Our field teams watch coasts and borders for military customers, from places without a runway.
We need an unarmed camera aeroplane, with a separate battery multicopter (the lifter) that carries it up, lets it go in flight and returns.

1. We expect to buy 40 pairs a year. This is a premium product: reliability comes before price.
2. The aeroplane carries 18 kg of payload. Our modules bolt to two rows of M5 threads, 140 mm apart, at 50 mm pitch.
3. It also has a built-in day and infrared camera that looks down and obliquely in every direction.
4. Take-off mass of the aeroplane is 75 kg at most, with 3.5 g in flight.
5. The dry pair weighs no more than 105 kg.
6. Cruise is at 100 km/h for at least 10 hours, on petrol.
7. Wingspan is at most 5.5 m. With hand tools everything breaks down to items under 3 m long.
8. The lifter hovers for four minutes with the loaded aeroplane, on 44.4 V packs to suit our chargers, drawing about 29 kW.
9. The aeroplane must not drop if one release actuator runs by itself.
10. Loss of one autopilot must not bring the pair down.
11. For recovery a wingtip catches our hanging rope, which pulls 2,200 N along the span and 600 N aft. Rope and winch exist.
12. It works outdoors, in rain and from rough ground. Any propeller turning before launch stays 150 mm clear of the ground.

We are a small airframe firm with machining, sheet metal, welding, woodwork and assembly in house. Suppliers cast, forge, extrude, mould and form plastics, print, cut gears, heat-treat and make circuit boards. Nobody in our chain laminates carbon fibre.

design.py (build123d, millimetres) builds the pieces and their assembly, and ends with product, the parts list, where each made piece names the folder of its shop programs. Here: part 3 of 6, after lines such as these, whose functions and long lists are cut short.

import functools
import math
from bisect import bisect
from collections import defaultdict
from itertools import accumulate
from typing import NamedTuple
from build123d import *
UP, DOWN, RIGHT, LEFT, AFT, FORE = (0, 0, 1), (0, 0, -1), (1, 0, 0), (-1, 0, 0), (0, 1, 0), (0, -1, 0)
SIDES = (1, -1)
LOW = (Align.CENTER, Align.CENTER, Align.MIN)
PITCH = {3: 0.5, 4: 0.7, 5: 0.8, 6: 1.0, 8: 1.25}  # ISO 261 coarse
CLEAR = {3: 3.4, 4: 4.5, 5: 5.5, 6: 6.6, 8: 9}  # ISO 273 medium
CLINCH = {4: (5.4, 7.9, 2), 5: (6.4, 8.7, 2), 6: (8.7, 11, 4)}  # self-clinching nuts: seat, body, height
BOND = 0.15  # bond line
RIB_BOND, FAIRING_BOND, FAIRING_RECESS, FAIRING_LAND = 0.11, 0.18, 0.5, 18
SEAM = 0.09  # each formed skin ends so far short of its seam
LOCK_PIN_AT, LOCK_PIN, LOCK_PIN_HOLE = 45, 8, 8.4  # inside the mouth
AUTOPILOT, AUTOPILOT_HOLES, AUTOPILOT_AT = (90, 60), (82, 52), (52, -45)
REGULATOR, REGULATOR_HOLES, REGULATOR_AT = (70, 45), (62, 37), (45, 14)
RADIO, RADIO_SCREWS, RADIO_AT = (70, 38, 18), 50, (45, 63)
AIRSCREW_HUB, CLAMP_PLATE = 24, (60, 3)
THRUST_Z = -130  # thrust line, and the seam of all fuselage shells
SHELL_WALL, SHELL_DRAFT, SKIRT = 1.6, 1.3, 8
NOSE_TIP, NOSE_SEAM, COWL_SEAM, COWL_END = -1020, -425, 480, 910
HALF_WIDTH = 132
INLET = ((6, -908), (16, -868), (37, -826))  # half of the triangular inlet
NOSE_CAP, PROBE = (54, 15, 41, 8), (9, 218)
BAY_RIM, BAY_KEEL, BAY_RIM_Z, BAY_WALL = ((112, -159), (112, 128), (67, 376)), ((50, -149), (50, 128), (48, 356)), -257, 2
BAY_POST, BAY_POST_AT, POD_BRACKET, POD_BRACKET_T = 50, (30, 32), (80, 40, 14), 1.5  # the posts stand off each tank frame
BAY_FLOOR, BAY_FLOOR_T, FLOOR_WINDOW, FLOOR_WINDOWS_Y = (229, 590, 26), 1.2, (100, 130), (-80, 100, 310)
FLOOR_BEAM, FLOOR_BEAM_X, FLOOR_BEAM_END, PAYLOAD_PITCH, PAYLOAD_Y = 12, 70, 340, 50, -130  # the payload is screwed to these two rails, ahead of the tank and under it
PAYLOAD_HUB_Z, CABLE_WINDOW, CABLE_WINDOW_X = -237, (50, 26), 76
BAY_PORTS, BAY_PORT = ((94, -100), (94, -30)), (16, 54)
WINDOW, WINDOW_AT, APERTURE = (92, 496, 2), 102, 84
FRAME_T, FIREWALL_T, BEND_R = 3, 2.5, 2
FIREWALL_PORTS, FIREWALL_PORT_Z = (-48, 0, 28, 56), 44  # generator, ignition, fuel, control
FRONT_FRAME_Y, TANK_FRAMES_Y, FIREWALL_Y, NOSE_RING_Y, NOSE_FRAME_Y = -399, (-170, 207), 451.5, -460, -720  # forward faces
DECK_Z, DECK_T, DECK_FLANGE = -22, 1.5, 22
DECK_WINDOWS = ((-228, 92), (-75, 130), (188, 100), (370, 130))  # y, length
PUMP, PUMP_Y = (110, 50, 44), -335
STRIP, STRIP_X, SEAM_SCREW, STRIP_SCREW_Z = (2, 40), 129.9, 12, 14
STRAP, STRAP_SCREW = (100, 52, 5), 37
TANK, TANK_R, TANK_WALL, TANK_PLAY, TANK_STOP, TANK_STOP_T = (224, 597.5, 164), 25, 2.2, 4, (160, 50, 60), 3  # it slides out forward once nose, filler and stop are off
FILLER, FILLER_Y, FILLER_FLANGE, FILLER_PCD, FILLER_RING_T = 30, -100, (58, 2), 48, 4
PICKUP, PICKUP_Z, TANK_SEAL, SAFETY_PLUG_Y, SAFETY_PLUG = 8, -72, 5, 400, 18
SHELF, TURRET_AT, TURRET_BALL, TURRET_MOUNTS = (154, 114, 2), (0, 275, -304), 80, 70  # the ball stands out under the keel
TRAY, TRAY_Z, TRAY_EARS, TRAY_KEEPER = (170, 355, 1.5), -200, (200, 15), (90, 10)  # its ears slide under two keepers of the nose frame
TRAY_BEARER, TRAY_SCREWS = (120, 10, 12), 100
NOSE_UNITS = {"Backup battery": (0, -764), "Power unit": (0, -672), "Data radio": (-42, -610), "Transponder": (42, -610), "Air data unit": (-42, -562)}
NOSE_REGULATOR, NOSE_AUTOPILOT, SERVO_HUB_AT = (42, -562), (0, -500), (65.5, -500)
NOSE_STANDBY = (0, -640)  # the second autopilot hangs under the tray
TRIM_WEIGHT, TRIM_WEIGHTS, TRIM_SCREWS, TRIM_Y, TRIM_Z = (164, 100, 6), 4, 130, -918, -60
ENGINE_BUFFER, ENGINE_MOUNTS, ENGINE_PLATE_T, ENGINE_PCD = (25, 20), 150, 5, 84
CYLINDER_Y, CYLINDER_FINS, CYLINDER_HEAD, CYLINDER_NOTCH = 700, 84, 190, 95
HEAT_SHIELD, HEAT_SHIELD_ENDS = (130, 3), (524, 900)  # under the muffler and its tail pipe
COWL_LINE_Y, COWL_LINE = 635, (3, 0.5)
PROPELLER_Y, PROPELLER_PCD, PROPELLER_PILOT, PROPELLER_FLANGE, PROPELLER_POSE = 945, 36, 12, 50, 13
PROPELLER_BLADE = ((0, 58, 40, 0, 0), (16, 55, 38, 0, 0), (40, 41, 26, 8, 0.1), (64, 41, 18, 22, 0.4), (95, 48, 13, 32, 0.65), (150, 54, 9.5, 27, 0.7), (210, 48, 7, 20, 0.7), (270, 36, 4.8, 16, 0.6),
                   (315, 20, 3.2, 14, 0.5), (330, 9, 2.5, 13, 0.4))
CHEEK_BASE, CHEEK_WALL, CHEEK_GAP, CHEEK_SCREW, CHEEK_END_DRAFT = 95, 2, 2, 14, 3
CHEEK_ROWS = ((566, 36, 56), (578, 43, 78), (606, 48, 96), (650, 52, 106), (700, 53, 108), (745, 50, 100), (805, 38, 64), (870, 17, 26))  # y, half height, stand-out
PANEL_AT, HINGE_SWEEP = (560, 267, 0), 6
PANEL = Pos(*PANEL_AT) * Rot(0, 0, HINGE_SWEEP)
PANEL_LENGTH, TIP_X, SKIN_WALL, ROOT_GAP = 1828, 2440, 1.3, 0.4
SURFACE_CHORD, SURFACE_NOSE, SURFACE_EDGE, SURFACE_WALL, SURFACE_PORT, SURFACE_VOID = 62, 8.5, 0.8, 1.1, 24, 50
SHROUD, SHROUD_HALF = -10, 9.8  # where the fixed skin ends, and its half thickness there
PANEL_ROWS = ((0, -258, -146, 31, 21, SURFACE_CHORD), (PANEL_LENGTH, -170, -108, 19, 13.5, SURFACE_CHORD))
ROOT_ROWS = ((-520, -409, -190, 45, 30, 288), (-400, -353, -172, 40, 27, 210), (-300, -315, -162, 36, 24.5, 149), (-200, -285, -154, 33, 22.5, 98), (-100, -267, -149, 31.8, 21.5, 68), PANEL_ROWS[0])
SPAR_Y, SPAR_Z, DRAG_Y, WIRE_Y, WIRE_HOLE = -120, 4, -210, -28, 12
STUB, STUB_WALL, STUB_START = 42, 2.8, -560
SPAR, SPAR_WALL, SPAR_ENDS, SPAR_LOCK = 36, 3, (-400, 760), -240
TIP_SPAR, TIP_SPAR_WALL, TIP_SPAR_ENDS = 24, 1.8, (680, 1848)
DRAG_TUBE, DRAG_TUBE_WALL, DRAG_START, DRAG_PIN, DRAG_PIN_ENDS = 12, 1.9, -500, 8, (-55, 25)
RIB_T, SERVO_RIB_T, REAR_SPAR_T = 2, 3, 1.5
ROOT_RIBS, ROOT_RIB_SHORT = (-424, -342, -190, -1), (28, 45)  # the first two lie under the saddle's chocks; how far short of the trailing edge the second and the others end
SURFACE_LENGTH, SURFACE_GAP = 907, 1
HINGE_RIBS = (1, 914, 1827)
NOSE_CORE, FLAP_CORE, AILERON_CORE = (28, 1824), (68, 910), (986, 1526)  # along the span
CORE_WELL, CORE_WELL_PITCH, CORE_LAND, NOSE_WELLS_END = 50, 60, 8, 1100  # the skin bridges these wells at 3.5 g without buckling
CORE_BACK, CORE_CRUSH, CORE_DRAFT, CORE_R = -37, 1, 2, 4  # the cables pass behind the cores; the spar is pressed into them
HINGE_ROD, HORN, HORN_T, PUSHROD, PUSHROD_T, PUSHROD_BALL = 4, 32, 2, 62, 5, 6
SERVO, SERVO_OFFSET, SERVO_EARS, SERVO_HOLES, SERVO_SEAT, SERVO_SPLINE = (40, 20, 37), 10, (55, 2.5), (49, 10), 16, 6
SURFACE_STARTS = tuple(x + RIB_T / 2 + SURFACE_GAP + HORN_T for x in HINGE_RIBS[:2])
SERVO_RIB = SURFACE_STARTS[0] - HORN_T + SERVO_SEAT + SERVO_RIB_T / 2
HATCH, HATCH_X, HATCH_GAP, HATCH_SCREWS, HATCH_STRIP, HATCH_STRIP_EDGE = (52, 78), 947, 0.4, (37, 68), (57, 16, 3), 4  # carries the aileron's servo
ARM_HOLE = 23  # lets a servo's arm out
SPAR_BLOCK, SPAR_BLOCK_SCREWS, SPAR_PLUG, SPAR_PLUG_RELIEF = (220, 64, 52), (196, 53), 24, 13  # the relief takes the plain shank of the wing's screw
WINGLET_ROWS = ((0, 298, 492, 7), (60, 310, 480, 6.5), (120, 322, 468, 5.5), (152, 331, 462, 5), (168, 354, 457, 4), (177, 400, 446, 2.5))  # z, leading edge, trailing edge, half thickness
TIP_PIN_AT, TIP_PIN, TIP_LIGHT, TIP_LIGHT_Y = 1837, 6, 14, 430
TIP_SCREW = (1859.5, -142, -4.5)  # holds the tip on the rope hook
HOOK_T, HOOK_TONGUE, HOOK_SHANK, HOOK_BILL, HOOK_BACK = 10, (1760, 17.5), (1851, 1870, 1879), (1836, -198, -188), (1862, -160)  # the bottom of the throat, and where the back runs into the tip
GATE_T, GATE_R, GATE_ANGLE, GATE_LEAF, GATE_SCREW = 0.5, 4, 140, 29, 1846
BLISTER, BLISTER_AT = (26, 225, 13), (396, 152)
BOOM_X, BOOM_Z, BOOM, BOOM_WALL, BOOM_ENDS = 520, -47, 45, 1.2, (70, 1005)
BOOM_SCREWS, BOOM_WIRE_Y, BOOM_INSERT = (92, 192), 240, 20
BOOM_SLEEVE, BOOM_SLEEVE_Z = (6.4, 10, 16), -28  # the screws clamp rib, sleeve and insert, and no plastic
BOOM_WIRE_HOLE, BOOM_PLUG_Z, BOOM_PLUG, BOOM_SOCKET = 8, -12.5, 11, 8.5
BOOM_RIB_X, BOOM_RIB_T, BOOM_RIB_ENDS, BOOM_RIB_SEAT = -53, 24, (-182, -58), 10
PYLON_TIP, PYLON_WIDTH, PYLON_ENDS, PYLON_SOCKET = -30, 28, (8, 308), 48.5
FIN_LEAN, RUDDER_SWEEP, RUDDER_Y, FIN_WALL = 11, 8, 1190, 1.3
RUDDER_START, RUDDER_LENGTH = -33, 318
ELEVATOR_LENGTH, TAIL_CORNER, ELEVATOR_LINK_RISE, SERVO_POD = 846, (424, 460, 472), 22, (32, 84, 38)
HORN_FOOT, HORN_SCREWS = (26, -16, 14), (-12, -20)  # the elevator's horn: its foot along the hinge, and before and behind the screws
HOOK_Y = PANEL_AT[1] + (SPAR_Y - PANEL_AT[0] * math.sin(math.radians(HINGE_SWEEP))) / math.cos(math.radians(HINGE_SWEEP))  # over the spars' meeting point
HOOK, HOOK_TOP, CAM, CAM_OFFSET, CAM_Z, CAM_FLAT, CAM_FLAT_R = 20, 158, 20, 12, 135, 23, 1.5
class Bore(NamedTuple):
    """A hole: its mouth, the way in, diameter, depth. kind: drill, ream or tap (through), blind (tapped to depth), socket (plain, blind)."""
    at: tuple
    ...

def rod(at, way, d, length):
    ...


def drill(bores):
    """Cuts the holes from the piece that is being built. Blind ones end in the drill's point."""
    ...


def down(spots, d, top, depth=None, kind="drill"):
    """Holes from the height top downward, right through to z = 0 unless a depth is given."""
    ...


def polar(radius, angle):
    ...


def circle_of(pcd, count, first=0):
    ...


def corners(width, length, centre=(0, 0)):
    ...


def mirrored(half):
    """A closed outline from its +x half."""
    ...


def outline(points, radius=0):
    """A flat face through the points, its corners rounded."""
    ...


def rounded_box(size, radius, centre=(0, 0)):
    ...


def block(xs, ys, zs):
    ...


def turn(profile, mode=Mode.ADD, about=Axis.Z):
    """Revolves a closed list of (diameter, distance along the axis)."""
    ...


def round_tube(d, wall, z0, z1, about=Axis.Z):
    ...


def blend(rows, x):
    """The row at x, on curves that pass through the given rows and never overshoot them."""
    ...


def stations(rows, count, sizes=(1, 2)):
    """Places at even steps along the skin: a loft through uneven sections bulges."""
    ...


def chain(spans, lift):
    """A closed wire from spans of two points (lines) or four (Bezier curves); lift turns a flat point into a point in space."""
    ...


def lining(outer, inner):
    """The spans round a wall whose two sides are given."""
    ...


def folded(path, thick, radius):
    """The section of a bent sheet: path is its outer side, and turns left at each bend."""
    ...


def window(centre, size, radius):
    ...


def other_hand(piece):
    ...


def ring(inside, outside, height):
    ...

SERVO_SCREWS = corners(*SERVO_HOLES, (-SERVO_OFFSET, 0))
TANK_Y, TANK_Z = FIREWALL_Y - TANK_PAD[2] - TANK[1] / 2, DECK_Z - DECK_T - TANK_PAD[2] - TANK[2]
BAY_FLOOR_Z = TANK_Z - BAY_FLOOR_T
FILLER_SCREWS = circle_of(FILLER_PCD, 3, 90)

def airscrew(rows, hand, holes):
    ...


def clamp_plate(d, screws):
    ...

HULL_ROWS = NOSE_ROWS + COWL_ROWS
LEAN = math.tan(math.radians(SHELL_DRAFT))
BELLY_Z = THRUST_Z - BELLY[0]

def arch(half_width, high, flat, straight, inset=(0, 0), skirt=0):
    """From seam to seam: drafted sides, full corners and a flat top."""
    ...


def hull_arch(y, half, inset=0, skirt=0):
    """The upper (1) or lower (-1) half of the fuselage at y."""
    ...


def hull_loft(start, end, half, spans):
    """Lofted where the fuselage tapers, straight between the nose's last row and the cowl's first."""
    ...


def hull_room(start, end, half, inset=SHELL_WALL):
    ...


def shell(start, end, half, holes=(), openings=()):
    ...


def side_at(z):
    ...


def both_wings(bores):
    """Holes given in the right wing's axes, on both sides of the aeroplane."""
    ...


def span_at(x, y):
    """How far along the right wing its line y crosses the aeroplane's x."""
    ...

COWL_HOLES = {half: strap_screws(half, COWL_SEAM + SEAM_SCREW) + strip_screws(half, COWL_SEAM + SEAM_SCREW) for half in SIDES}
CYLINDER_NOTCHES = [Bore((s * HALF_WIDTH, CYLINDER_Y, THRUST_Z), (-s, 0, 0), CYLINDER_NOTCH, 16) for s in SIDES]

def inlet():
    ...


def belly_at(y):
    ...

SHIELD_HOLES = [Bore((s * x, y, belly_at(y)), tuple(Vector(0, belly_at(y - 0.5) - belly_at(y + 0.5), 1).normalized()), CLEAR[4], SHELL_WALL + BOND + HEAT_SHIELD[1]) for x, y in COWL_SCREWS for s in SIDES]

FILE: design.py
COWL_LINE_Z = belly_at(COWL_LINE_Y) - COWL_LINE[0] / 2 + COWL_LINE[1]


def make_lower_cowl():
    with BuildPart() as cowl:
        add(shell(COWL_SEAM, COWL_END, -1, COWL_HOLES[-1] + CYLINDER_NOTCHES + SHIELD_HOLES))
        add(rod((-HALF_WIDTH, COWL_LINE_Y, COWL_LINE_Z), RIGHT, COWL_LINE[0], 2 * HALF_WIDTH), mode=Mode.SUBTRACT)
    return cowl.part


def make_heat_shield():
    (wide, thick), inset = HEAT_SHIELD, SHELL_WALL + BOND
    with BuildPart() as mat:  # as it lies in the lower cowl
        add(hull_loft(*HEAT_SHIELD_ENDS, -1, lambda y: lining(hull_arch(y, -1, inset), hull_arch(y, -1, inset + thick))))
        add(block((-wide / 2, wide / 2), (COWL_SEAM, COWL_END), (THRUST_Z, BELLY_Z)), mode=Mode.INTERSECT)
        drill(SHIELD_HOLES)
    return mat.part


FILLER_RING_TAPS = down(FILLER_SCREWS, 3, FILLER_RING_T, kind="tap")


def make_filler_ring():
    with BuildPart() as nut_plate:
        round_tube(FILLER_FLANGE[0], (FILLER_FLANGE[0] - FILLER - 7) / 2, 0, FILLER_RING_T)
        drill(FILLER_RING_TAPS)
    return nut_plate.part


def make_inlet_scoop():
    roof, mouth = THRUST_Z - 100, INLET[-1]
    with BuildPart() as scoop:
        extrude(Pos(0, 0, roof) * Face(inlet().outer_wire().offset_2d(4)), 60, dir=DOWN)
        extrude(Pos(0, 0, roof - 1.5) * Face(inlet().outer_wire().offset_2d(1)), 60, dir=DOWN, mode=Mode.SUBTRACT)
        add(hull_room(INLET[0][1] - 30, mouth[1] + 30, -1, SHELL_WALL + BOND), mode=Mode.INTERSECT)
        add(block((8 - mouth[0], mouth[0] - 8), (mouth[1] - 2, mouth[1] + 8), (roof - 1.5, roof - 14)), mode=Mode.SUBTRACT)  # lets the air through to the avionics
    return scoop.part


NOSE_CAP_OUTSIDE = ((NOSE_CAP[2] - 2, -NOSE_CAP[3]), (NOSE_CAP[2], 1 - NOSE_CAP[3]), (NOSE_CAP[2], 0), (NOSE_CAP[0] - 4, 0), (NOSE_CAP[0] - 16, 4), (NOSE_CAP[0] - 30, 9), (PROBE[0] + 4, NOSE_CAP[1]))
NOSE_CAP_BORE = down([(0, 0)], PROBE[0] + 0.1, NOSE_CAP[1], NOSE_CAP[1] + NOSE_CAP[3])


def make_nose_cap():
    with BuildPart() as cap:
        turn(((0, -NOSE_CAP[3]), *NOSE_CAP_OUTSIDE, (0, NOSE_CAP[1])))
        drill(NOSE_CAP_BORE)
    return cap.part


def frame_outline(y):
    """What fits inside the shells at y, laid flat: y of the sketch is up."""
    upper, lower = (hull_arch(y, half, SHELL_WALL + BOND) for half in SIDES)
    return Face(chain([*upper, *([(-x, -z) for x, z in span] for span in lower)], lambda p: (p[0], THRUST_Z + p[1], 0)))


def strip_notches():
    with Locations(*[(s * STRIP_X, THRUST_Z) for s in SIDES]):
        Rectangle(2 * (STRIP[0] + 0.1), STRIP[1] + 0.2, mode=Mode.SUBTRACT)


TRIM_BOLTS = [(s * TRIM_SCREWS / 2, TRIM_Z) for s in SIDES]
TRIM_SEATS = down(TRIM_BOLTS, CLINCH[6][0], FRAME_T, kind="ream")


def nose_frame(y, wide, keepers=False):
    with BuildPart() as frame:
        with BuildSketch():
            add(frame_outline(y))
            window((0, TRAY_Z + 130), (wide, 260), 22)
            window((0, TRAY_Z - 46), (130, 60), 25)
            if keepers:
                (lip, top), ear, slot = TRAY_KEEPER, TRAY_EARS[0] / 2 + 0.3, TRAY[2] + 0.3
                add([outline([(s * x, TRAY_Z + z) for x, z in ((lip, slot), (ear, slot), (ear, -1), (wide / 2, -1), (wide / 2, top), (lip, top))]) for s in SIDES])
        extrude(amount=FRAME_T)
    return frame.part


def make_nose_frame():
    return nose_frame(NOSE_FRAME_Y, 246, keepers=True)


def make_trim_frame():
    with BuildPart() as frame:  # carries the trim weights
        with BuildSketch():
            add(frame_outline(TRIM_Y))
            window((0, THRUST_Z - 26), (130, 76), 25)
        extrude(amount=FRAME_T)
        drill(TRIM_SEATS)
    return frame.part


def make_trim_weight():
    with BuildPart() as weight:
        extrude(rounded_box(TRIM_WEIGHT[:2], 6, (0, TRIM_Z)), TRIM_WEIGHT[2], dir=UP)
        drill(down(TRIM_BOLTS, CLEAR[6], TRIM_WEIGHT[2]))
    return weight.part


def make_nose_ring():
    return nose_frame(NOSE_RING_Y, 220)


def tank_window():
    """The way for the tank on its floor, and the seats of the two rails."""
    half, top, seat = TANK[0] / 2 + TANK_PLAY, TANK_Z + TANK[2] + TANK_PLAY, FLOOR_BEAM + 2 * BOND
    way = outline(mirrored([(half, BAY_FLOOR_Z), (half, top)]))
    add(way.fillet_2d(TANK_R, way.vertices().group_by(Axis.Y)[-1]), mode=Mode.SUBTRACT)
    with Locations(*[(s * FLOOR_BEAM_X, BAY_FLOOR_Z - FLOOR_BEAM / 2) for s in SIDES]):
        Rectangle(seat, seat, mode=Mode.SUBTRACT)


def make_front_frame():
    with BuildPart() as frame:
        with BuildSketch():
            add(frame_outline(FRONT_FRAME_Y))
            strip_notches()
            tank_window()
            window((0, DECK_Z + 48), (210, 80), 28)
            window((0, BAY_RIM_Z), (184, 58), 28)
        extrude(amount=FRAME_T)
    return frame.part


DECK_EDGE = side_at(DECK_Z) - SHELL_WALL - BOND


def make_tank_frame():
    top, inside = DECK_Z - DECK_T, DECK_EDGE - DECK_T - BEND_R - 0.5
    with BuildPart() as frame:
        with BuildSketch():
            add(frame_outline(TANK_FRAMES_Y[0]))
            add(outline(mirrored([(HALF_WIDTH, BAY_RIM_Z), (HALF_WIDTH, top - DECK_FLANGE), (inside, top - DECK_FLANGE), (inside, top)])), mode=Mode.INTERSECT)
            strip_notches()
            tank_window()
            for s in SIDES:
                window((s * CABLE_WINDOW_X, PAYLOAD_HUB_Z), CABLE_WINDOW, 10)
        extrude(amount=FRAME_T)
        drill(down(unit_feet(0, PAYLOAD_HUB_Z), CLEAR[4], FRAME_T))
    return frame.part


ENGINE_FEET = corners(ENGINE_MOUNTS, ENGINE_MOUNTS)


def make_firewall():
    with BuildPart() as frame:  # shuts the engine off from the tank
        with BuildSketch():
            add(frame_outline(FIREWALL_Y))
            strip_notches()
        extrude(amount=FIREWALL_T)
        drill(down([(x, THRUST_Z + z) for x, z in ENGINE_FEET], CLEAR[6], FIREWALL_T) + down([(x, FIREWALL_PORT_Z) for x in FIREWALL_PORTS], WIRE_HOLE, FIREWALL_T))
    return frame.part


def make_engine_plate():
    with BuildPart() as plate:
        with BuildSketch():
            Circle(56)
            for angle in (45, 135):
                SlotOverall(ENGINE_MOUNTS * math.sqrt(2) + 30, 30, rotation=angle)
            Circle(26, mode=Mode.SUBTRACT)
        extrude(amount=ENGINE_PLATE_T)
        drill(down(ENGINE_FEET + circle_of(ENGINE_PCD, 4), CLEAR[6], ENGINE_PLATE_T))
    return plate.part


SPAR_BLOCK_Y = HOOK_Y + (SPAR_BLOCK[0] + HOOK) / 4 * math.tan(math.radians(HINGE_SWEEP))
SPAR_BLOCK_FEET = corners(*SPAR_BLOCK_SCREWS, (0, SPAR_BLOCK_Y))


def make_deck():
    path = mirrored([(DECK_EDGE + LEAN * DECK_FLANGE, DECK_Z - DECK_FLANGE), (DECK_EDGE, DECK_Z)])
    with BuildPart() as deck:
        extrude(Plane.XZ.offset(-FIREWALL_Y) * folded(path, DECK_T, BEND_R), FIREWALL_Y - FRONT_FRAME_Y - FRAME_T, dir=FORE)
        with BuildSketch(Plane.XY.offset(DECK_Z)):
            for y, long in DECK_WINDOWS:
                with Locations((0, y)):
                    RectangleRounded(180, long, 22)
        extrude(amount=-DECK_T, mode=Mode.SUBTRACT)
        drill(down(SPAR_BLOCK_FEET, CLEAR[5], DECK_Z, DECK_T) + down(unit_feet(0, PUMP_Y), CLEAR[4], DECK_Z, DECK_T))
    return deck.part


POD_BRACKETS = (Pos(0, TANK_FRAMES_Y[0] + FRAME_T, BAY_RIM_Z), Pos(0, TANK_FRAMES_Y[1], BAY_RIM_Z) * Rot(0, 0, 180))
BAY_POST_SEATS = down([(s * BAY_POST_AT[0], BAY_POST_AT[1]) for s in SIDES], 7.1, POD_BRACKET_T, kind="ream")
BAY_POST_SPOTS = [tuple((place * Pos(*seat.at)).position)[:2] for place in POD_BRACKETS for seat in BAY_POST_SEATS]


def make_pod_bracket():
    wide, long, high = POD_BRACKET
    with BuildPart() as bracket:
        extrude(Plane.YZ * folded([(0, high), (0, 0), (long, 0)], POD_BRACKET_T, BEND_R), wide / 2, both=True)
        drill(BAY_POST_SEATS)
    return bracket.part


def make_bay_floor():
    (wide, long, high), front = BAY_FLOOR, TANK_FRAMES_Y[0]
    path = [(-wide / 2, BAY_FLOOR_Z + high), (-wide / 2, BAY_FLOOR_Z), (wide / 2, BAY_FLOOR_Z), (wide / 2, BAY_FLOOR_Z + high)]
    with BuildPart() as floor:  # carries the tank, and roofs the belly bay
        extrude(Plane.XZ.offset(-front) * folded(path, BAY_FLOOR_T, BEND_R), long, dir=AFT)
        for y in FLOOR_WINDOWS_Y:
            extrude(Pos(0, 0, BAY_FLOOR_Z) * rounded_box(FLOOR_WINDOW, 20, (0, y)), BAY_FLOOR_T, dir=UP, mode=Mode.SUBTRACT)
    return floor.part


TANK_STOP_Y = TANK_FRAMES_Y[0] - TANK_STOP[1] / 2
TANK_STOP_SCREWS = [(s * FLOOR_BEAM_X, TANK_STOP_Y) for s in SIDES]
FLOOR_BEAM_TAPS = down([(0, y) for y in (TANK_STOP_Y, *range(TURRET_AT[1] + PAYLOAD_PITCH, FRONT_FRAME_Y, -PAYLOAD_PITCH))], 5, BAY_FLOOR_Z, FLOOR_BEAM, "tap")


def make_floor_beam():
    with BuildPart() as beam:
        add(block((-FLOOR_BEAM / 2, FLOOR_BEAM / 2), (FRONT_FRAME_Y, FLOOR_BEAM_END), (BAY_FLOOR_Z - FLOOR_BEAM, BAY_FLOOR_Z)))
        drill(FLOOR_BEAM_TAPS)
    return beam.part


def make_tank_stop():
    (wide, long, high), back = TANK_STOP, TANK_FRAMES_Y[0]
    with BuildPart() as stop:
        extrude(Plane.YZ * folded([(back - long, BAY_FLOOR_Z), (back, BAY_FLOOR_Z), (back, BAY_FLOOR_Z + high)], TANK_STOP_T, TANK_STOP_T), wide / 2, both=True)
        drill(down(TANK_STOP_SCREWS, CLEAR[5], BAY_FLOOR_Z + TANK_STOP_T, TANK_STOP_T))
    return stop.part


STRIP_ENDS = (NOSE_SEAM - STRAP[1] / 2, COWL_SEAM + STRAP[1] / 2)
STRIP_SEATS = down([(y, s * STRIP_SCREW_Z) for y in (NOSE_SEAM - SEAM_SCREW, COWL_SEAM + SEAM_SCREW) for s in SIDES], CLINCH[4][0], STRIP[0], kind="ream")


def make_seam_strip():
    with BuildPart() as strip:  # x is the aeroplane's y
        with BuildSketch():
            with Locations((sum(STRIP_ENDS) / 2, 0)):
                RectangleRounded(STRIP_ENDS[1] - STRIP_ENDS[0], STRIP[1], 3)
        extrude(amount=STRIP[0])
        drill(STRIP_SEATS)
    return strip.part


STRAP_TAPS = down(corners(2 * STRAP_SCREW, 2 * SEAM_SCREW), 4, STRAP[2], kind="tap")


def make_seam_strap():
    with BuildPart() as strap:
        with BuildSketch():
            RectangleRounded(*STRAP[:2], 4)
            window((0, 0), (52, 30), 8)
        extrude(amount=STRAP[2])
        drill(STRAP_TAPS)
    return strap.part

TANK_HOLES = [Bore((0, FILLER_Y - TANK_Y, TANK[2]), DOWN, FILLER + TANK_SEAL, TANK_WALL), Bore((0, -TANK[1] / 2, PICKUP_Z - TANK_Z), AFT, PICKUP + TANK_SEAL, TANK_WALL)]


def tank_body(inset):
    with BuildPart() as body:
        with Locations((0, 0, TANK[2] / 2)):
            Box(*(size - 2 * inset for size in TANK))
        fillet(body.edges(), TANK_R - inset)
    return body.part


def make_fuel_tank():
    with BuildPart() as tank:  # 20 litres
        add(tank_body(0))
        add(tank_body(TANK_WALL), mode=Mode.SUBTRACT)
        drill(TANK_HOLES)
    return tank.part


TURRET_FEET = corners(TURRET_MOUNTS, TURRET_MOUNTS, TURRET_AT[:2])
SHELF_SCREWS = corners(2 * FLOOR_BEAM_X, 2 * PAYLOAD_PITCH, TURRET_AT[:2])


def unit_feet(x, y):
    return [(x + s * RADIO_SCREWS / 2, y) for s in SIDES]


def make_turret_shelf():
    with BuildPart() as shelf:  # comes out with the turret, through the belly
        with BuildSketch():
            add(rounded_box(SHELF[:2], 4, TURRET_AT[:2]))
            window(TURRET_AT[:2], (50, 50), 15)
        extrude(amount=SHELF[2])
        drill(down(TURRET_FEET, CLEAR[4], SHELF[2]) + down(SHELF_SCREWS, CLEAR[5], SHELF[2]))
    return shelf.part


TRAY_POSTS = corners(*AUTOPILOT_HOLES, NOSE_AUTOPILOT) + corners(*REGULATOR_HOLES, NOSE_REGULATOR)
STANDBY_POSTS = corners(*AUTOPILOT_HOLES, NOSE_STANDBY)
TRAY_SEATS = down(TRAY_POSTS + STANDBY_POSTS, 4.2, TRAY[2], kind="ream")
TRAY_BEARER_Y = NOSE_RING_Y + FRAME_T + TRAY_BEARER[1] / 2
TRAY_FEET = [(s * TRAY_SCREWS / 2, TRAY_BEARER_Y) for s in SIDES]
TRAY_BEARER_TAPS = down(TRAY_FEET, 4, 0, TRAY_BEARER[2], "tap")
SERVO_HUB_FEET = [(SERVO_HUB_AT[0], SERVO_HUB_AT[1] + s * RADIO_SCREWS / 2) for s in SIDES]


def make_tray_bearer():
    with BuildPart() as bearer:
        with Locations((0, TRAY_BEARER_Y, -TRAY_BEARER[2])):
            Box(*TRAY_BEARER, align=LOW)
        drill(TRAY_BEARER_TAPS)
    return bearer.part


def make_avionics_tray():
    with BuildPart() as tray:
        with BuildSketch():
            with Locations((0, TRAY_BEARER_Y + (TRAY_BEARER[1] - TRAY[1]) / 2)):
                RectangleRounded(*TRAY[:2], 4)
            with Locations((0, NOSE_FRAME_Y + FRAME_T / 2)):
                RectangleRounded(*TRAY_EARS, 3)
        extrude(amount=TRAY[2])
        drill(TRAY_SEATS + down([*(foot for at in NOSE_UNITS.values() for foot in unit_feet(*at)), *SERVO_HUB_FEET, *TRAY_FEET], CLEAR[4], TRAY[2]))
    return tray.part


KEEL_Z = BAY_RIM_Z + POD_BRACKET_T - BAY_POST - BAY_WALL
BAY_POD_HOLES = [Bore((x, y, KEEL_Z), UP, CLEAR[4], BAY_WALL) for x, y in BAY_POST_SPOTS]


def pod_section(share, inset):
    """The belly pod's plan, from the keel (0) to the rim (1)."""
    first, angle, last = (math.radians(20 + 58 * s) for s in (0, share, 1))
    out, up = ((f(angle) - f(first)) / (f(last) - f(first)) for f in (math.sin, math.cos))
    rise, lift = BAY_RIM_Z - KEEL_Z, 1 if share == 0 else math.cos(angle)
    slope = lambda run: math.atan2(rise * math.sin(angle) / (math.cos(first) - math.cos(last)), abs(run) * math.cos(angle) / (math.sin(last) - math.sin(first)))
    moved = lambda a, b: a + (b - a) * out - (math.copysign(inset, b - a) * (1 - lift * math.cos(slope(b - a))) / math.sin(slope(b - a)) if a != b else 0)
    half = [tuple(map(moved, keel, rim)) for keel, rim in zip(BAY_KEEL, BAY_RIM)]
    return Pos(0, 0, KEEL_Z + rise * up + inset * lift) * outline(mirrored(half), 14 - inset).outer_wire()


def pod_body(inset, shares=(0, 0.25, 0.5, 0.75, 1, 1.1)):
    return Solid.make_loft([pod_section(share, inset) for share in shares])


def pod_openings():
    """The turret's aperture and the cooling ports."""
    return [Pos(*TURRET_AT[:2]) * Face(Wire.make_circle(APERTURE / 2)), *(rounded_box(BAY_PORT, BAY_PORT[0] / 2 - 0.5, (s * x, y)) for x, y in BAY_PORTS for s in SIDES)]


def make_belly_pod():
    with BuildPart() as pod:
        add(pod_body(0))
        split(bisect_by=Plane.XY.offset(BAY_RIM_Z - 0.5), keep=Keep.BOTTOM)
        add(pod_body(BAY_WALL), mode=Mode.SUBTRACT)
        for opening in pod_openings():
            extrude(Pos(0, 0, BAY_RIM_Z) * opening, 2 * BAY_POST, dir=DOWN, mode=Mode.SUBTRACT)
        drill(BAY_POD_HOLES)
    return pod.part


def make_belly_window():
    with BuildPart() as pane:
        with BuildSketch():
            with Locations((0, WINDOW_AT)):
                RectangleRounded(*WINDOW[:2], 8)
        extrude(amount=WINDOW[2])
        drill(down(BAY_POST_SPOTS, CLEAR[4], WINDOW[2]) + down([TURRET_AT[:2]], APERTURE, WINDOW[2]))
    return pane.part


def cheek_arch(y, inset, skirt=0):
    before, (_, high, out), after = (blend(CHEEK_ROWS, y + step) for step in (-0.5, 0, 0.5))
    base = blend(HULL_ROWS, y)[1] + CHEEK_GAP
    spans = arch(high, CHEEK_BASE + out - base, 0.5, 0.45, [inset * math.hypot(1, after[i] - before[i]) for i in (1, 2)], skirt)
    return [[(base + x, z) for z, x in span] for span in spans]


CHEEK_STATIONS = stations(CHEEK_ROWS, 20)
CHEEK_SIDE = CHEEK_BASE + blend(CHEEK_ROWS, CYLINDER_Y)[2]
CHEEK_HOLES = [Bore((CHEEK_SIDE, CYLINDER_Y, s * CHEEK_SCREW), LEFT, CLEAR[4], CHEEK_SIDE - CYLINDER_HEAD) for s in SIDES]


def cheek_loft(spans):
    """Both ends lean in, as the mould's halves shut there."""
    (front, *_), (back, *_), start, (out, lean) = CHEEK_ROWS[0], CHEEK_ROWS[-1], CHEEK_BASE - 5, polar(150, CHEEK_END_DRAFT)
    wedge = Solid.extrude(Pos(0, 0, -100) * outline([(start, front), (start + out, front + lean), (start + out, back - lean), (start, back)]), (0, 0, 200))
    return (Solid.make_loft([chain(spans(y), lambda p: (p[0], y, p[1])) for y in CHEEK_STATIONS]) & wedge).solid()


def cheek_bosses():
    """They stand on the cylinder head."""
    return [Solid.make_cone(6.5, 7.5, CHEEK_SIDE - CYLINDER_HEAD - CHEEK_WALL / 2, Plane((CYLINDER_HEAD, CYLINDER_Y, s * CHEEK_SCREW), z_dir=RIGHT)) for s in SIDES]


def cheek_pockets():
    return [Solid.make_cone(4.5, 5, 16, Plane((CYLINDER_HEAD + 4, CYLINDER_Y, s * CHEEK_SCREW), z_dir=RIGHT)) for s in SIDES]


def make_engine_cheek():
    with BuildPart() as cheek:  # origin on the thrust line; open in front and behind for the cooling air
        add(cheek_loft(lambda y: lining(cheek_arch(y, 0), cheek_arch(y, CHEEK_WALL))))
        add(cheek_bosses())
        add(cheek_pockets(), mode=Mode.SUBTRACT)
        drill(CHEEK_HOLES)
    return cheek.part


PROPELLER_SCREWS = circle_of(PROPELLER_PCD, 6)
PROPELLER_HOLES = down([(0, 0)], PROPELLER_PILOT + 0.1, AIRSCREW_HUB / 2, AIRSCREW_HUB) + down(PROPELLER_SCREWS, CLEAR[5], AIRSCREW_HUB / 2, AIRSCREW_HUB)


def make_propeller():
    return airscrew(PROPELLER_BLADE, 1, PROPELLER_HOLES)


def make_propeller_clamp_plate():
    return clamp_plate(PROPELLER_FLANGE, PROPELLER_SCREWS)

# ---------------------------------------------------------------- wing
def foil(row, half, inset=0):
    """The upper (1) or lower (-1) side of an aerofoil, nose first, as three spans of (y, height)."""
    _, nose, crest, above, below, tail = row
    _, _, usual_crest, usual_above, _, _ = PANEL_ROWS[0]
    high, nose = (above if half > 0 else below) - inset, nose + inset
    wedge = (SURFACE_CHORD - SHROUD) * max(1, (tail - crest) / (SURFACE_CHORD - usual_crest))
    knee = (tail - wedge, SHROUD_HALF * max(1, above / usual_above) - inset)
    slope, run = (knee[1] + inset - SURFACE_EDGE / 2) / wedge, knee[0] - crest
    return [((nose, 0), (nose + 0.03 * high, 0.55 * high - 0.6 * inset), (nose + 0.4 * (crest - nose), high), (crest, high)),
            ((crest, high), (crest + 0.35 * run, high), (knee[0] - 0.25 * run, knee[1] + 0.25 * run * slope), knee),
            (knee, (tail, SURFACE_EDGE / 2 - inset) if inset < SURFACE_EDGE / 2 else (knee[0] + knee[1] / slope, 0))]


def foil_wire(row, inset=0, spans=3):
    """Both sides; with two spans it ends at the shroud."""
    upper, lower = foil(row, 1, inset)[:spans], [[(y, -z) for y, z in reversed(span)] for span in reversed(foil(row, -1, inset)[:spans])]
    return chain([*upper, *([(upper[-1][-1], lower[0][0])] if upper[-1][-1][1] else []), *lower], lambda p: (row[0], *p))


def wing_row(x):
    return blend(ROOT_ROWS if x < 0 else PANEL_ROWS, x)


def wing_loft(places, half, spans):
    return Solid.make_loft([chain(spans(wing_row(x)), lambda p: (x, p[0], half * p[1])) for x in places], ruled=len(places) == 2)


ROOT_STATIONS = [ROOT_ROWS[0][0] * k / 16 for k in range(16, -1, -1)]


@functools.cache
def root_outside(half, gap):
    """All that lies inside one side of the wing's root, in the aeroplane's axes."""
    def spans(row):
        side = foil((*row[:5], row[5] + 4 * gap * (half > 0)), half, -gap)
        (front, _), back = side[0][0], side[-1][-1]
        return [((front - 1, -30), (front, 0)), *side, (back, (back[0] + 1, -30))]
    return PANEL * wing_loft(ROOT_STATIONS, half, spans)


def on_wing(x, y):
    """A place in the aeroplane's plan, in the right wing's axes."""
    return tuple((PANEL.inverse() * Pos(x, y)).position)[:2]


def fuselage_side(half):
    widest = side_at(0 if half > 0 else -ROOT_ROWS[0][4])
    return Plane(PANEL.inverse() * Location(Plane((widest + ROOT_GAP, 0, 0), x_dir=AFT, z_dir=RIGHT)))


BOOM_BOLTS = [on_wing(BOOM_X, y) for y in BOOM_SCREWS]
ROOT_SKIN_HOLES = {1: down(BOOM_BOLTS, 12, 48, 34) + down([(SPAR_LOCK, SPAR_Y)], 15, 48, 34),
                   -1: [Bore((x, y, -32), UP, d, 28) for (x, y), d in (*((at, BOOM_SLEEVE[1] + 1) for at in BOOM_BOLTS), (on_wing(BOOM_X, BOOM_WIRE_Y), BOOM_WIRE_HOLE))]}


@functools.cache
def root_skin(half):
    def spans(row):
        outer, inner = foil(row, half), foil(row, half, SKIN_WALL)
        return lining([*outer, (outer[-1][-1], (row[5], 0))], inner)
    with BuildPart() as skin:
        add(wing_loft(ROOT_STATIONS, half, spans))
        split(bisect_by=fuselage_side(half))
        add(block((-SEAM, -TIP_X), (-TIP_X, TIP_X), (half * SEAM, half * 60)), mode=Mode.INTERSECT)
        drill(ROOT_SKIN_HOLES[half])
    return skin.part


ARM_HOLES_IN_SKIN = [Bore((x - HORN_T / 2, -PUSHROD, -HORN), UP, ARM_HOLE, HORN - 5) for x in SURFACE_STARTS]
HATCH_AT = (HATCH_X, -PUSHROD - SERVO_OFFSET)


@functools.cache
def panel_sheet(half):
    return wing_loft((0, PANEL_LENGTH), half, lambda row: lining(foil(row, half)[:2], foil(row, half, SKIN_WALL)[:2]))


def hatch_outline(gap=0, side=1):
    return rounded_box([size - 2 * gap for size in HATCH], 6 - gap, (side * HATCH_AT[0], HATCH_AT[1]))


@functools.cache
def panel_skin(half):
    with BuildPart() as skin:
        add(panel_sheet(half))
        add(block((SEAM, PANEL_LENGTH - SEAM), (-TIP_X, TIP_X), (half * SEAM, half * 60)), mode=Mode.INTERSECT)
        if half < 0:
            extrude(hatch_outline(), HORN, dir=DOWN, mode=Mode.SUBTRACT)
            drill(ARM_HOLES_IN_SKIN)
    return skin.part


def make_right_upper_root_skin():
    return root_skin(1)


def make_right_lower_root_skin():
    return root_skin(-1)


def make_left_upper_root_skin():
    return other_hand(root_skin(1))


def make_left_lower_root_skin():
    return other_hand(root_skin(-1))


def make_right_upper_wing_skin():
    return panel_skin(1)


def make_right_lower_wing_skin():
    return panel_skin(-1)


def make_left_upper_wing_skin():
    return other_hand(panel_skin(1))


def make_left_lower_wing_skin():
    return other_hand(panel_skin(-1))


def rib_outline(x, spans=3):
    """What fits between the skins at x, laid flat."""
    return Plane.YZ.to_local_coords(Face(foil_wire([0, *wing_row(x)[1:]], SKIN_WALL + RIB_BOND, spans)))


def up_to(y):
    add(outline([(-600, -60), (y, -60), (y, 60), (-600, 60)]), mode=Mode.INTERSECT)


SERVO_RIB_TAPS = [Bore((-SERVO_RIB_T / 2, x - PUSHROD, z), RIGHT, 3, SERVO_RIB_T, "tap") for x, z in SERVO_SCREWS]
HINGE_SEAT = [Bore((-RIB_T / 2, 0, 0), RIGHT, HINGE_ROD + 0.1, RIB_T)]


def rib_thickness(x):
    return SERVO_RIB_T if x in (SERVO_RIB, ROOT_RIBS[1]) else RIB_T


def rib(x):
    """Ribs are."""
    (_, nose, _, above, below, tail), thick = wing_row(x), rib_thickness(x)
    tube = STUB if x < 0 else SPAR if x < SPAR_ENDS[1] else TIP_SPAR
    holes = [(SPAR_Y, SPAR_Z, tube + 2 * BOND), (WIRE_Y, 0, WIRE_HOLE), *([(DRAG_Y, 0, (DRAG_TUBE if x < 0 else DRAG_PIN) + 2 * BOND)] if x < DRAG_PIN_ENDS[1] else [])]
    with BuildPart() as piece:
        with BuildSketch(Plane.YZ):
            add(rib_outline(x + thick / 2, 3 if x < 0 else 2))
            up_to(tail - ROOT_RIB_SHORT[x > ROOT_RIBS[1]] if x in ROOT_RIBS[1:] else SHROUD - REAR_SPAR_T * (x not in HINGE_RIBS))
            if x == HINGE_RIBS[1]:  # the nose core passes in front of it
                add(outline([(-600, -60), (SPAR_Y - SPAR / 2 + 2, -60), (SPAR_Y - SPAR / 2 + 2, 60), (-600, 60)]), mode=Mode.SUBTRACT)
            if x in HINGE_RIBS:
                SlotCenterPoint((SHROUD / 2, 0), (0, 0), 12)
            if x in (SERVO_RIB, HINGE_RIBS[0]):  # the flap's servo comes out through the panel's root
                window((-PUSHROD - SERVO_OFFSET, 0), ((SERVO if x == SERVO_RIB else SERVO_EARS)[0] + 0.5, SERVO[1] + 0.5), 1)
            else:
                window((-68, 2), (50, 0.42 * (above + below)), 6)
            if SPAR_Y - nose > 100:
                window((SPAR_Y - 52, 4), (40, 0.5 * (above + below)), 8)
        extrude(amount=thick / 2, both=True)
        drill([Bore((-thick / 2, y, z), RIGHT, d, thick) for y, z, d in holes] + SERVO_RIB_TAPS * (x == SERVO_RIB) + HINGE_SEAT * (x in HINGE_RIBS))
    return piece.part


RIBS = dict(zip(("Chock rib", "Root rib", "Fillet rib", "Joint rib", "Inner hinge rib", "Flap servo rib", "Middle hinge rib", "Tip hinge rib"), sorted((*ROOT_RIBS, *HINGE_RIBS, SERVO_RIB))))


def make_chock_rib():
    return rib(RIBS["Chock rib"])


def make_root_rib():
    return rib(RIBS["Root rib"])


def make_fillet_rib():
    return rib(RIBS["Fillet rib"])


def make_joint_rib():
    return rib(RIBS["Joint rib"])


def make_inner_hinge_rib():
    return rib(RIBS["Inner hinge rib"])


def make_flap_servo_rib():
    return rib(RIBS["Flap servo rib"])


def make_middle_hinge_rib():
    return rib(RIBS["Middle hinge rib"])


def make_tip_hinge_rib():
    return rib(RIBS["Tip hinge rib"])


def wing_core(plan, wells):
    """Rigid foam between the skins: it keeps them from buckling, backs their seam and ties them to the spar."""
    with BuildPart() as core:
        for way in (UP, DOWN):
            extrude(outline(plan, CORE_R), 40, dir=way, taper=CORE_DRAFT)
        add(Solid.make_loft([foil_wire(row, SKIN_WALL + BOND, 2) for row in PANEL_ROWS], ruled=True), mode=Mode.INTERSECT)
        flare = 40 * math.tan(math.radians(CORE_DRAFT))
        for way in (UP, DOWN):
            add([Solid.make_cone(d / 2, d / 2 + flare, 40, Plane((x, y, 0), z_dir=way)) for x, y, d in wells], mode=Mode.SUBTRACT)
    return core.part


def well_places(start, end):
    return range(start + CORE_WELL // 2 + CORE_LAND, end - CORE_WELL // 2 - CORE_LAND, CORE_WELL_PITCH)


def beside_spar(d, way):
    return SPAR_Y + way * (d / 2 - CORE_CRUSH)


def rear_core(ends, spar):
    front = beside_spar(spar, 1)
    return wing_core([(ends[0], front), (ends[1], front), (ends[1], CORE_BACK), (ends[0], CORE_BACK)], [(x, (front + CORE_BACK) / 2, CORE_WELL) for x in well_places(*ends)])


@functools.cache
def make_right_nose_core():
    (start, end), step, front = NOSE_CORE, HINGE_RIBS[1] + 10, PANEL_ROWS[0][1] - 10
    inner, outer = beside_spar(SPAR, -1), beside_spar(TIP_SPAR, -1)
    wells = [(x, (inner if x < step + CORE_WELL else outer) - CORE_LAND - CORE_WELL / 2, CORE_WELL) for x in well_places(start, NOSE_WELLS_END)]
    return wing_core([(start, front), (end, front), (end, outer), (step + 20, outer), (step, inner), (start, inner)], wells)


@functools.cache
def make_right_flap_core():
    return rear_core(FLAP_CORE, SPAR)


@functools.cache
def make_right_aileron_core():
    return rear_core(AILERON_CORE, TIP_SPAR)


def make_left_nose_core():
    return other_hand(make_right_nose_core())


def make_left_flap_core():
    return other_hand(make_right_flap_core())


def make_left_aileron_core():
    return other_hand(make_right_aileron_core())


def make_rear_spar():
    with BuildPart() as web:
        Box(HINGE_RIBS[1] - HINGE_RIBS[0] - RIB_T, 2 * (SHROUD_HALF - SKIN_WALL - BOND), REAR_SPAR_T, align=LOW)
    return web.part


def tube(d, wall, length, holes=()):
    with BuildPart() as piece:
        round_tube(d, wall, 0, length)
        drill(holes)
    return piece.part


def cross_hole(d, at, size, depth, kind="drill"):
    """A hole into a round piece that lies along z, from its +y side."""
    return Bore((0, d / 2, at), FORE, size, depth, kind)


STUB_HOLES = [cross_hole(STUB, SPAR_LOCK - STUB_START, LOCK_PIN_HOLE, STUB)]
SPAR_HOLES = [cross_hole(SPAR, SPAR_LOCK - SPAR_ENDS[0], LOCK_PIN_HOLE, SPAR)]
TIP_SPAR_HOLES = [cross_hole(TIP_SPAR, TIP_PIN_AT - TIP_SPAR_ENDS[0], TIP_PIN + 0.1, TIP_SPAR)]
SPAR_BORE = SPAR - 2 * SPAR_WALL - 2 * BOND
SPAR_PLUG_TAP = [cross_hole(SPAR_BORE, SPAR_PLUG / 2, LOCK_PIN_HOLE, SPAR_PLUG_RELIEF, "socket"), cross_hole(SPAR_BORE, SPAR_PLUG / 2, LOCK_PIN, SPAR_BORE, "tap")]


def make_spar_stub():
    return tube(STUB, STUB_WALL, -STUB_START, STUB_HOLES)


def make_main_spar():
    return tube(SPAR, SPAR_WALL, SPAR_ENDS[1] - SPAR_ENDS[0], SPAR_HOLES)


def make_tip_spar():
    return tube(TIP_SPAR, TIP_SPAR_WALL, TIP_SPAR_ENDS[1] - TIP_SPAR_ENDS[0], TIP_SPAR_HOLES)


def make_drag_tube():
    return tube(DRAG_TUBE, DRAG_TUBE_WALL, -DRAG_START)


def make_spar_plug():
    with BuildPart() as plug:
        turn(((0, 0), (SPAR_BORE, 0), (SPAR_BORE, SPAR_PLUG - 1), (SPAR_BORE - 2, SPAR_PLUG), (0, SPAR_PLUG)))
        drill(SPAR_PLUG_TAP)
    return plug.part


def make_spar_reducer():
    return ring(TIP_SPAR + 2 * BOND, SPAR_BORE, SPAR_ENDS[1] - TIP_SPAR_ENDS[0])


STUB_SEATS = both_wings([Bore((span_at(SPAR_BLOCK[0] / 2, SPAR_Y) + 3, SPAR_Y, SPAR_Z), LEFT, STUB + 2 * BOND, span_at(SPAR_BLOCK[0] / 2, SPAR_Y) + 3 - STUB_START)])
SPAR_BLOCK_HOLES = [*(Bore((x, y, DECK_Z), UP, 5, 12, "blind") for x, y in SPAR_BLOCK_FEET), Bore((0, SPAR_BLOCK_Y - SPAR_BLOCK[1] / 2, SPAR_Z), AFT, 6.1, SPAR_BLOCK[1]),
                    Bore((0, HOOK_Y, DECK_Z), UP, HOOK + 0.05, SPAR_BLOCK[2], "ream")]


def make_spar_block():
    with BuildPart() as joiner:
        with Locations((0, SPAR_BLOCK_Y, DECK_Z)):
            Box(*SPAR_BLOCK, align=LOW)
        add([rod(*seat[:4]) for seat in STUB_SEATS], mode=Mode.SUBTRACT)
        drill(SPAR_BLOCK_HOLES)
    return joiner.part


BOOM_RIB_FOOT = BOOM_SLEEVE_Z + BOOM_SLEEVE[2]
BOOM_RIB_HOLES = down([(x - BOOM_RIB_X, y) for x, y in BOOM_BOLTS], CLEAR[6], BOOM_RIB_SEAT, BOOM_RIB_SEAT - BOOM_RIB_FOOT)


def boom_rib_plan():
    (front, back), collar = BOOM_RIB_ENDS, STUB / 2 + 8
    ear = lambda root, end: [(root, -40), (root, BOOM_RIB_FOOT), (end, BOOM_RIB_FOOT), (end, BOOM_RIB_SEAT), (root, BOOM_RIB_SEAT), (root, 45)]
    with BuildSketch() as plan:
        add(rib_outline(BOOM_RIB_X + BOOM_RIB_T / 2))
        add(outline([*ear(SPAR_Y - collar, front), *reversed(ear(SPAR_Y + collar, back))], 5), mode=Mode.INTERSECT)
        with Locations((SPAR_Y, SPAR_Z)):
            Circle(STUB / 2 + BOND, mode=Mode.SUBTRACT)
    return plan.sketch


def make_right_boom_rib():
    with BuildPart() as piece:
        extrude(Plane.YZ * boom_rib_plan(), BOOM_RIB_T / 2, both=True)
        drill(BOOM_RIB_HOLES)
    return piece.part


def make_left_boom_rib():
    return other_hand(make_right_boom_rib())


# ---------------------------------------------------------------- control surfaces: one extruded section, x along the hinge
PORT = 4 - PITCH[4]
HINGE_BORE = HINGE_ROD + 0.3
SURFACE_TAP = [Bore((0, SURFACE_PORT, 0), RIGHT, 4, 10, "tap")]
SURFACE_SLOPE = math.degrees(math.asin(SURFACE_NOSE / math.hypot(SURFACE_CHORD, SURFACE_EDGE / 2)) - math.atan2(SURFACE_EDGE / 2, SURFACE_CHORD))
HORN_SEAT = Pos(0, SURFACE_PORT, -SURFACE_EDGE / 2 - (SURFACE_CHORD - SURFACE_PORT) * math.tan(math.radians(SURFACE_SLOPE))) * Rot(SURFACE_SLOPE, 0, 0)  # on the underside, at the screw port
ELEVATOR_START = -(ELEVATOR_LENGTH + HORN_T) / 2
ELEVATOR_TAPS = [Bore(tuple((HORN_SEAT * Pos(x - ELEVATOR_START, 0, 0)).position), tuple(Vector(UP).rotate(Axis.X, SURFACE_SLOPE)), 3, 11, "tap") for x in HORN_SCREWS]


def surface_outline(inset):
    r, angle = SURFACE_NOSE - inset, SURFACE_SLOPE
    end = SURFACE_VOID if inset else SURFACE_CHORD
    touch = polar(r, 90 - angle)
    half = touch[1] - (end - touch[0]) * math.tan(math.radians(angle))
    return Face(Wire([Edge.make_three_point_arc(touch, (-r, 0), (touch[0], -touch[1])), *Wire.make_polygon([(touch[0], -touch[1]), (end, -half), (end, half), touch], close=False).edges()]))


@functools.cache
def surface_section():
    with BuildSketch() as section:
        add(surface_outline(0))
        add(surface_outline(SURFACE_WALL), mode=Mode.SUBTRACT)
        Circle(HINGE_BORE / 2 + SURFACE_WALL)
        Rectangle(SURFACE_WALL, 2 * SURFACE_NOSE - SURFACE_WALL)
        with Locations((SURFACE_PORT, 0)):
            Rectangle(PORT + 3.2, 9.8)
            Circle(PORT / 2, mode=Mode.SUBTRACT)
        Circle(HINGE_BORE / 2, mode=Mode.SUBTRACT)
    return section.sketch


def control_surface(length, holes):
    with BuildPart() as surface:
        extrude(Plane.YZ * surface_section(), length, dir=RIGHT)
        drill(holes)
    return surface.part


def make_wing_flap():
    return control_surface(SURFACE_LENGTH, SURFACE_TAP)


def make_rudder():
    return control_surface(RUDDER_LENGTH, SURFACE_TAP)


def make_elevator():
    return control_surface(ELEVATOR_LENGTH, ELEVATOR_TAPS)


ELEVATOR_EYE = tuple((HORN_SEAT.inverse() * Pos(0, 0, -HORN)).position)[1:]
ELEVATOR_HORN_HOLES = [Bore((0, *ELEVATOR_EYE), LEFT, 3.1, HORN_T), *down([(x, 0) for x in HORN_SCREWS], CLEAR[3], 0, HORN_T)]


def make_elevator_horn():
    (long, front, back), (y, z), bend = HORN_FOOT, ELEVATOR_EYE, -BEND_R - HORN_T - 2
    side = outline([(front, 1), (front, bend), (y - 9, z - 2), (y + 1, z - 8), (back, bend), (back, 1)])
    side = Plane.YZ * side.fillet_2d(3, side.vertices().sort_by(Axis.Y)[:2])
    with BuildPart() as horn:
        extrude(Plane.XZ * folded([(0, 2 * z), (0, 0), (-long, 0)], HORN_T, BEND_R), 2 * HORN, both=True)
        extrude(side, long + 1, both=True, mode=Mode.INTERSECT)
        drill(ELEVATOR_HORN_HOLES)
    return horn.part


HORN_EYE = [Bore((-HORN_T / 2, 0, -HORN), RIGHT, 3.1, HORN_T)]


def make_control_horn():
    with BuildPart() as horn:
        with BuildSketch(Plane.YZ):
            add(Face(outline([(0, 0), (0, -HORN), (SURFACE_PORT, 0)]).outer_wire().offset_2d(4.3)))
        extrude(amount=HORN_T / 2, both=True)
        drill([Bore((-HORN_T / 2, y, 0), RIGHT, d, HORN_T) for y, d in ((0, HINGE_BORE), (SURFACE_PORT, CLEAR[4]))] + HORN_EYE)
    return horn.part


def hinge_rod(length):
    with BuildPart() as piece:
        Cylinder(HINGE_ROD / 2, length, align=LOW)
    return piece.part


def make_wing_hinge_rod():
    return hinge_rod(PANEL_LENGTH - 0.4)


def make_rudder_hinge_rod():
    return hinge_rod(RUDDER_ROD)


def make_elevator_hinge_rod():
    return hinge_rod(2 * TAIL_CORNER[1])


# ---------------------------------------------------------------- wing tip
HOOK_Z = SPAR_Z - HOOK_T / 2
GATE_TAP = [Bore((GATE_SCREW, HOOK_BILL[1], HOOK_T / 2), AFT, 3, HOOK_BILL[2] - HOOK_BILL[1], "tap")]
HOOK_HOLES = down([(TIP_PIN_AT, SPAR_Y)], TIP_PIN, HOOK_T, kind="ream") + down([TIP_SCREW[:2]], 4, HOOK_T, kind="tap")


def make_rope_hook():
    (start, wide), (inner, outer, proud), (point, front, throat), nose = HOOK_TONGUE, HOOK_SHANK, HOOK_BILL, PANEL_ROWS[1][1]
    with BuildPart() as hook:
        extrude(outline([(start, SPAR_Y - wide / 2), (inner, SPAR_Y - wide / 2), (inner, nose), (HOOK_BACK[0], nose - 4), (HOOK_BACK[0], throat), (point, throat), (point, front), (proud, front), (proud, HOOK_BACK[1]),
                         (outer, HOOK_BACK[1] + proud - outer), (outer, SPAR_Y + wide / 2), (start, SPAR_Y + wide / 2)], 3), HOOK_T, dir=UP)
        drill(HOOK_HOLES + GATE_TAP)
    return hook.part


def make_hook_gate():
    y, centre = HOOK_BILL[1] - GATE_T, HOOK_BILL[0] - GATE_R
    setback = (GATE_R + GATE_T) * math.tan(math.radians(GATE_ANGLE / 2))
    leaf = polar(GATE_LEAF + setback, 180 - GATE_ANGLE)
    with BuildPart() as gate:  # lets the rope in and keeps it there
        extrude(folded([(centre - setback + leaf[0], y + leaf[1]), (centre - setback, y), (GATE_SCREW + 8, y)], GATE_T, GATE_R), HOOK_T, dir=UP)
        drill([Bore((GATE_SCREW, y, HOOK_T / 2), AFT, CLEAR[3], GATE_T)])
    return gate.part


def winglet_section(z, inset):
    _, front, back, half = blend(WINGLET_ROWS, z)
    front, back, half = front + inset, back - 18 * inset, half - inset
    chord = back - front
    side = [((front, 0), (front, 0.55 * half), (front + 0.12 * chord, half), (front + 0.3 * chord, half)), ((front + 0.3 * chord, half), (front + 0.55 * chord, half), (front + 0.8 * chord, 0.55 * half), (back, 0.6))]
    spans = [*side, ((back, 0.6), (back, -0.6)), *([(y, -x) for y, x in reversed(span)] for span in reversed(side))]
    return chain(spans, lambda p: (TIP_X - WINGLET_ROWS[0][3] - 1 + p[1], p[0], z))


@functools.cache
def make_right_wing_tip():
    row, end, slot = PANEL_ROWS[1], Plane((TIP_X, 0, 0), z_dir=RIGHT), (HOOK_Z - 0.3, HOOK_Z + HOOK_T + 0.3)
    prism = lambda inset, spans, length: PANEL * Solid.extrude(Face(foil_wire(row, inset, spans)), (length, 0, 0))
    with BuildPart() as tip:  # in the aeroplane's axes
        add(prism(0, 3, 90))
        split(bisect_by=end, keep=Keep.BOTTOM)
        add(Solid.make_loft([winglet_section(z, 0) for z in stations(WINGLET_ROWS, 14)]))
        add(prism(FIN_WALL + 0.3, 2, 50) & PANEL * block((0, TIP_X), (SPAR_Y + 16, 0), (-30, 30)), mode=Mode.SUBTRACT)  # hollow
        add(Solid.make_loft([winglet_section(z, FIN_WALL) for z in (0, 48, 96, 144)]), mode=Mode.SUBTRACT)
        add([PANEL * cut for cut in (rod((PANEL_LENGTH - 1, SPAR_Y, SPAR_Z), RIGHT, TIP_SPAR + 0.5, TIP_SPAR_ENDS[1] - PANEL_LENGTH + 1.5),
                                     block((PANEL_LENGTH - 1, HOOK_SHANK[1] + 0.4), (row[1] - 5, SPAR_Y + HOOK_TONGUE[1] / 2 + 0.4), slot),
                                     block((PANEL_LENGTH, HOOK_SHANK[2] + 5), (row[1] - 5, HOOK_BACK[1] + HOOK_SHANK[2] - HOOK_SHANK[1] + 1), slot))], mode=Mode.SUBTRACT)
        add([PANEL * rod(TIP_SCREW, DOWN, 8.5, 12), PANEL * rod(TIP_SCREW, UP, CLEAR[4], 15)], mode=Mode.SUBTRACT)
        add(rod((TIP_X + 1, TIP_LIGHT_Y, 0), LEFT, 5, 24), mode=Mode.SUBTRACT)  # lead of the position light
    return tip.part


def make_left_wing_tip():
    return other_hand(make_right_wing_tip())


def underside(x, y):
    return min(point.Z for point, _ in root_outside(-1, FAIRING_BOND).find_intersection_points(Axis((x, y, 0), DOWN)))


@functools.cache
def make_right_blister():
    (wide, long, high), (x, middle) = BLISTER, BLISTER_AT
    rows = [(middle + share * long / 2, size) for share, size in ((-1, 0.25), (-0.96, 0.6), (-0.86, 0.9), (-0.7, 1), (-0.35, 1), (0, 1), (0.35, 1), (0.62, 1), (0.82, 0.88), (0.94, 0.6), (1, 0.25))]
    sections = [Wire([Edge.make_ellipse(wide / 2 * size, high * size, Plane((x, y, underside(x, y) + 1), x_dir=RIGHT, z_dir=AFT))]) for y, size in (blend(rows, y) for y in stations([(y, 13 * s) for y, s in rows], 22, (1,)))]
    with BuildPart() as blister:
        add(Solid.make_loft(sections))
        add(root_outside(-1, FAIRING_BOND), mode=Mode.SUBTRACT)
        add(root_outside(-1, FAIRING_RECESS) & block((0, TIP_X), (middle - long / 2 + FAIRING_LAND, middle + long / 2 - FAIRING_LAND), (-60, 60)), mode=Mode.SUBTRACT)  # room for paste
    return blister.part


def make_left_blister():
    return other_hand(make_right_blister())


# ---------------------------------------------------------------- booms and tail
BOOM_HOLES = [cross_hole(BOOM, y - BOOM_ENDS[0], d, BOOM_WALL) for y, d in (*((y, BOOM_SLEEVE[1] + 0.2) for y in BOOM_SCREWS), (BOOM_WIRE_Y, BOOM_WIRE_HOLE))]
BOOM_BORE = BOOM - 2 * BOOM_WALL - 2 * BOND
SLEEVE_SEAT = cross_hole(BOOM_BORE, BOOM_INSERT / 2, BOOM_SLEEVE[1] + 0.2, BOOM_BORE / 2 + BOOM_Z - BOOM_SLEEVE_Z)
BOOM_INSERT_TAPS = [Bore((0, BOOM_SLEEVE_Z - BOOM_Z, BOOM_INSERT / 2), FORE, 6, 15, "blind")]


def make_tail_boom():
    return tube(BOOM, BOOM_WALL, BOOM_ENDS[1] - BOOM_ENDS[0], BOOM_HOLES)


BOOM_INSERT_HOLES = down([(s * 11, -4) for s in SIDES], 12, BOOM_INSERT)


def make_boom_insert():
    with BuildPart() as insert:
        Cylinder(BOOM_BORE / 2, BOOM_INSERT, align=LOW)
        add(rod(*SLEEVE_SEAT[:4]), mode=Mode.SUBTRACT)
        drill(BOOM_INSERT_TAPS + BOOM_INSERT_HOLES)
    return insert.part

def nose_cone(inset):
    r, start, end = PYLON_SOCKET / 2 - inset, PYLON_TIP + 3 * inset, BOOM_ENDS[0]
    socket = [(r, end), *([] if inset else [(r, PYLON_ENDS[1] - 8), (r - 0.6, PYLON_ENDS[1])])]
    socket.append((0, socket[-1][1]))
    side = chain([((0, start), (0.6 * r, start), (r, start + 0.45 * (end - start)), (r, end)), *zip(socket, socket[1:])], lambda p: (p[0], p[1], 0))
    return Pos(BOOM_X, 0, BOOM_Z) * Solid.revolve(Face(side), 360, Axis.Y).rotate(Axis.Y, -90)
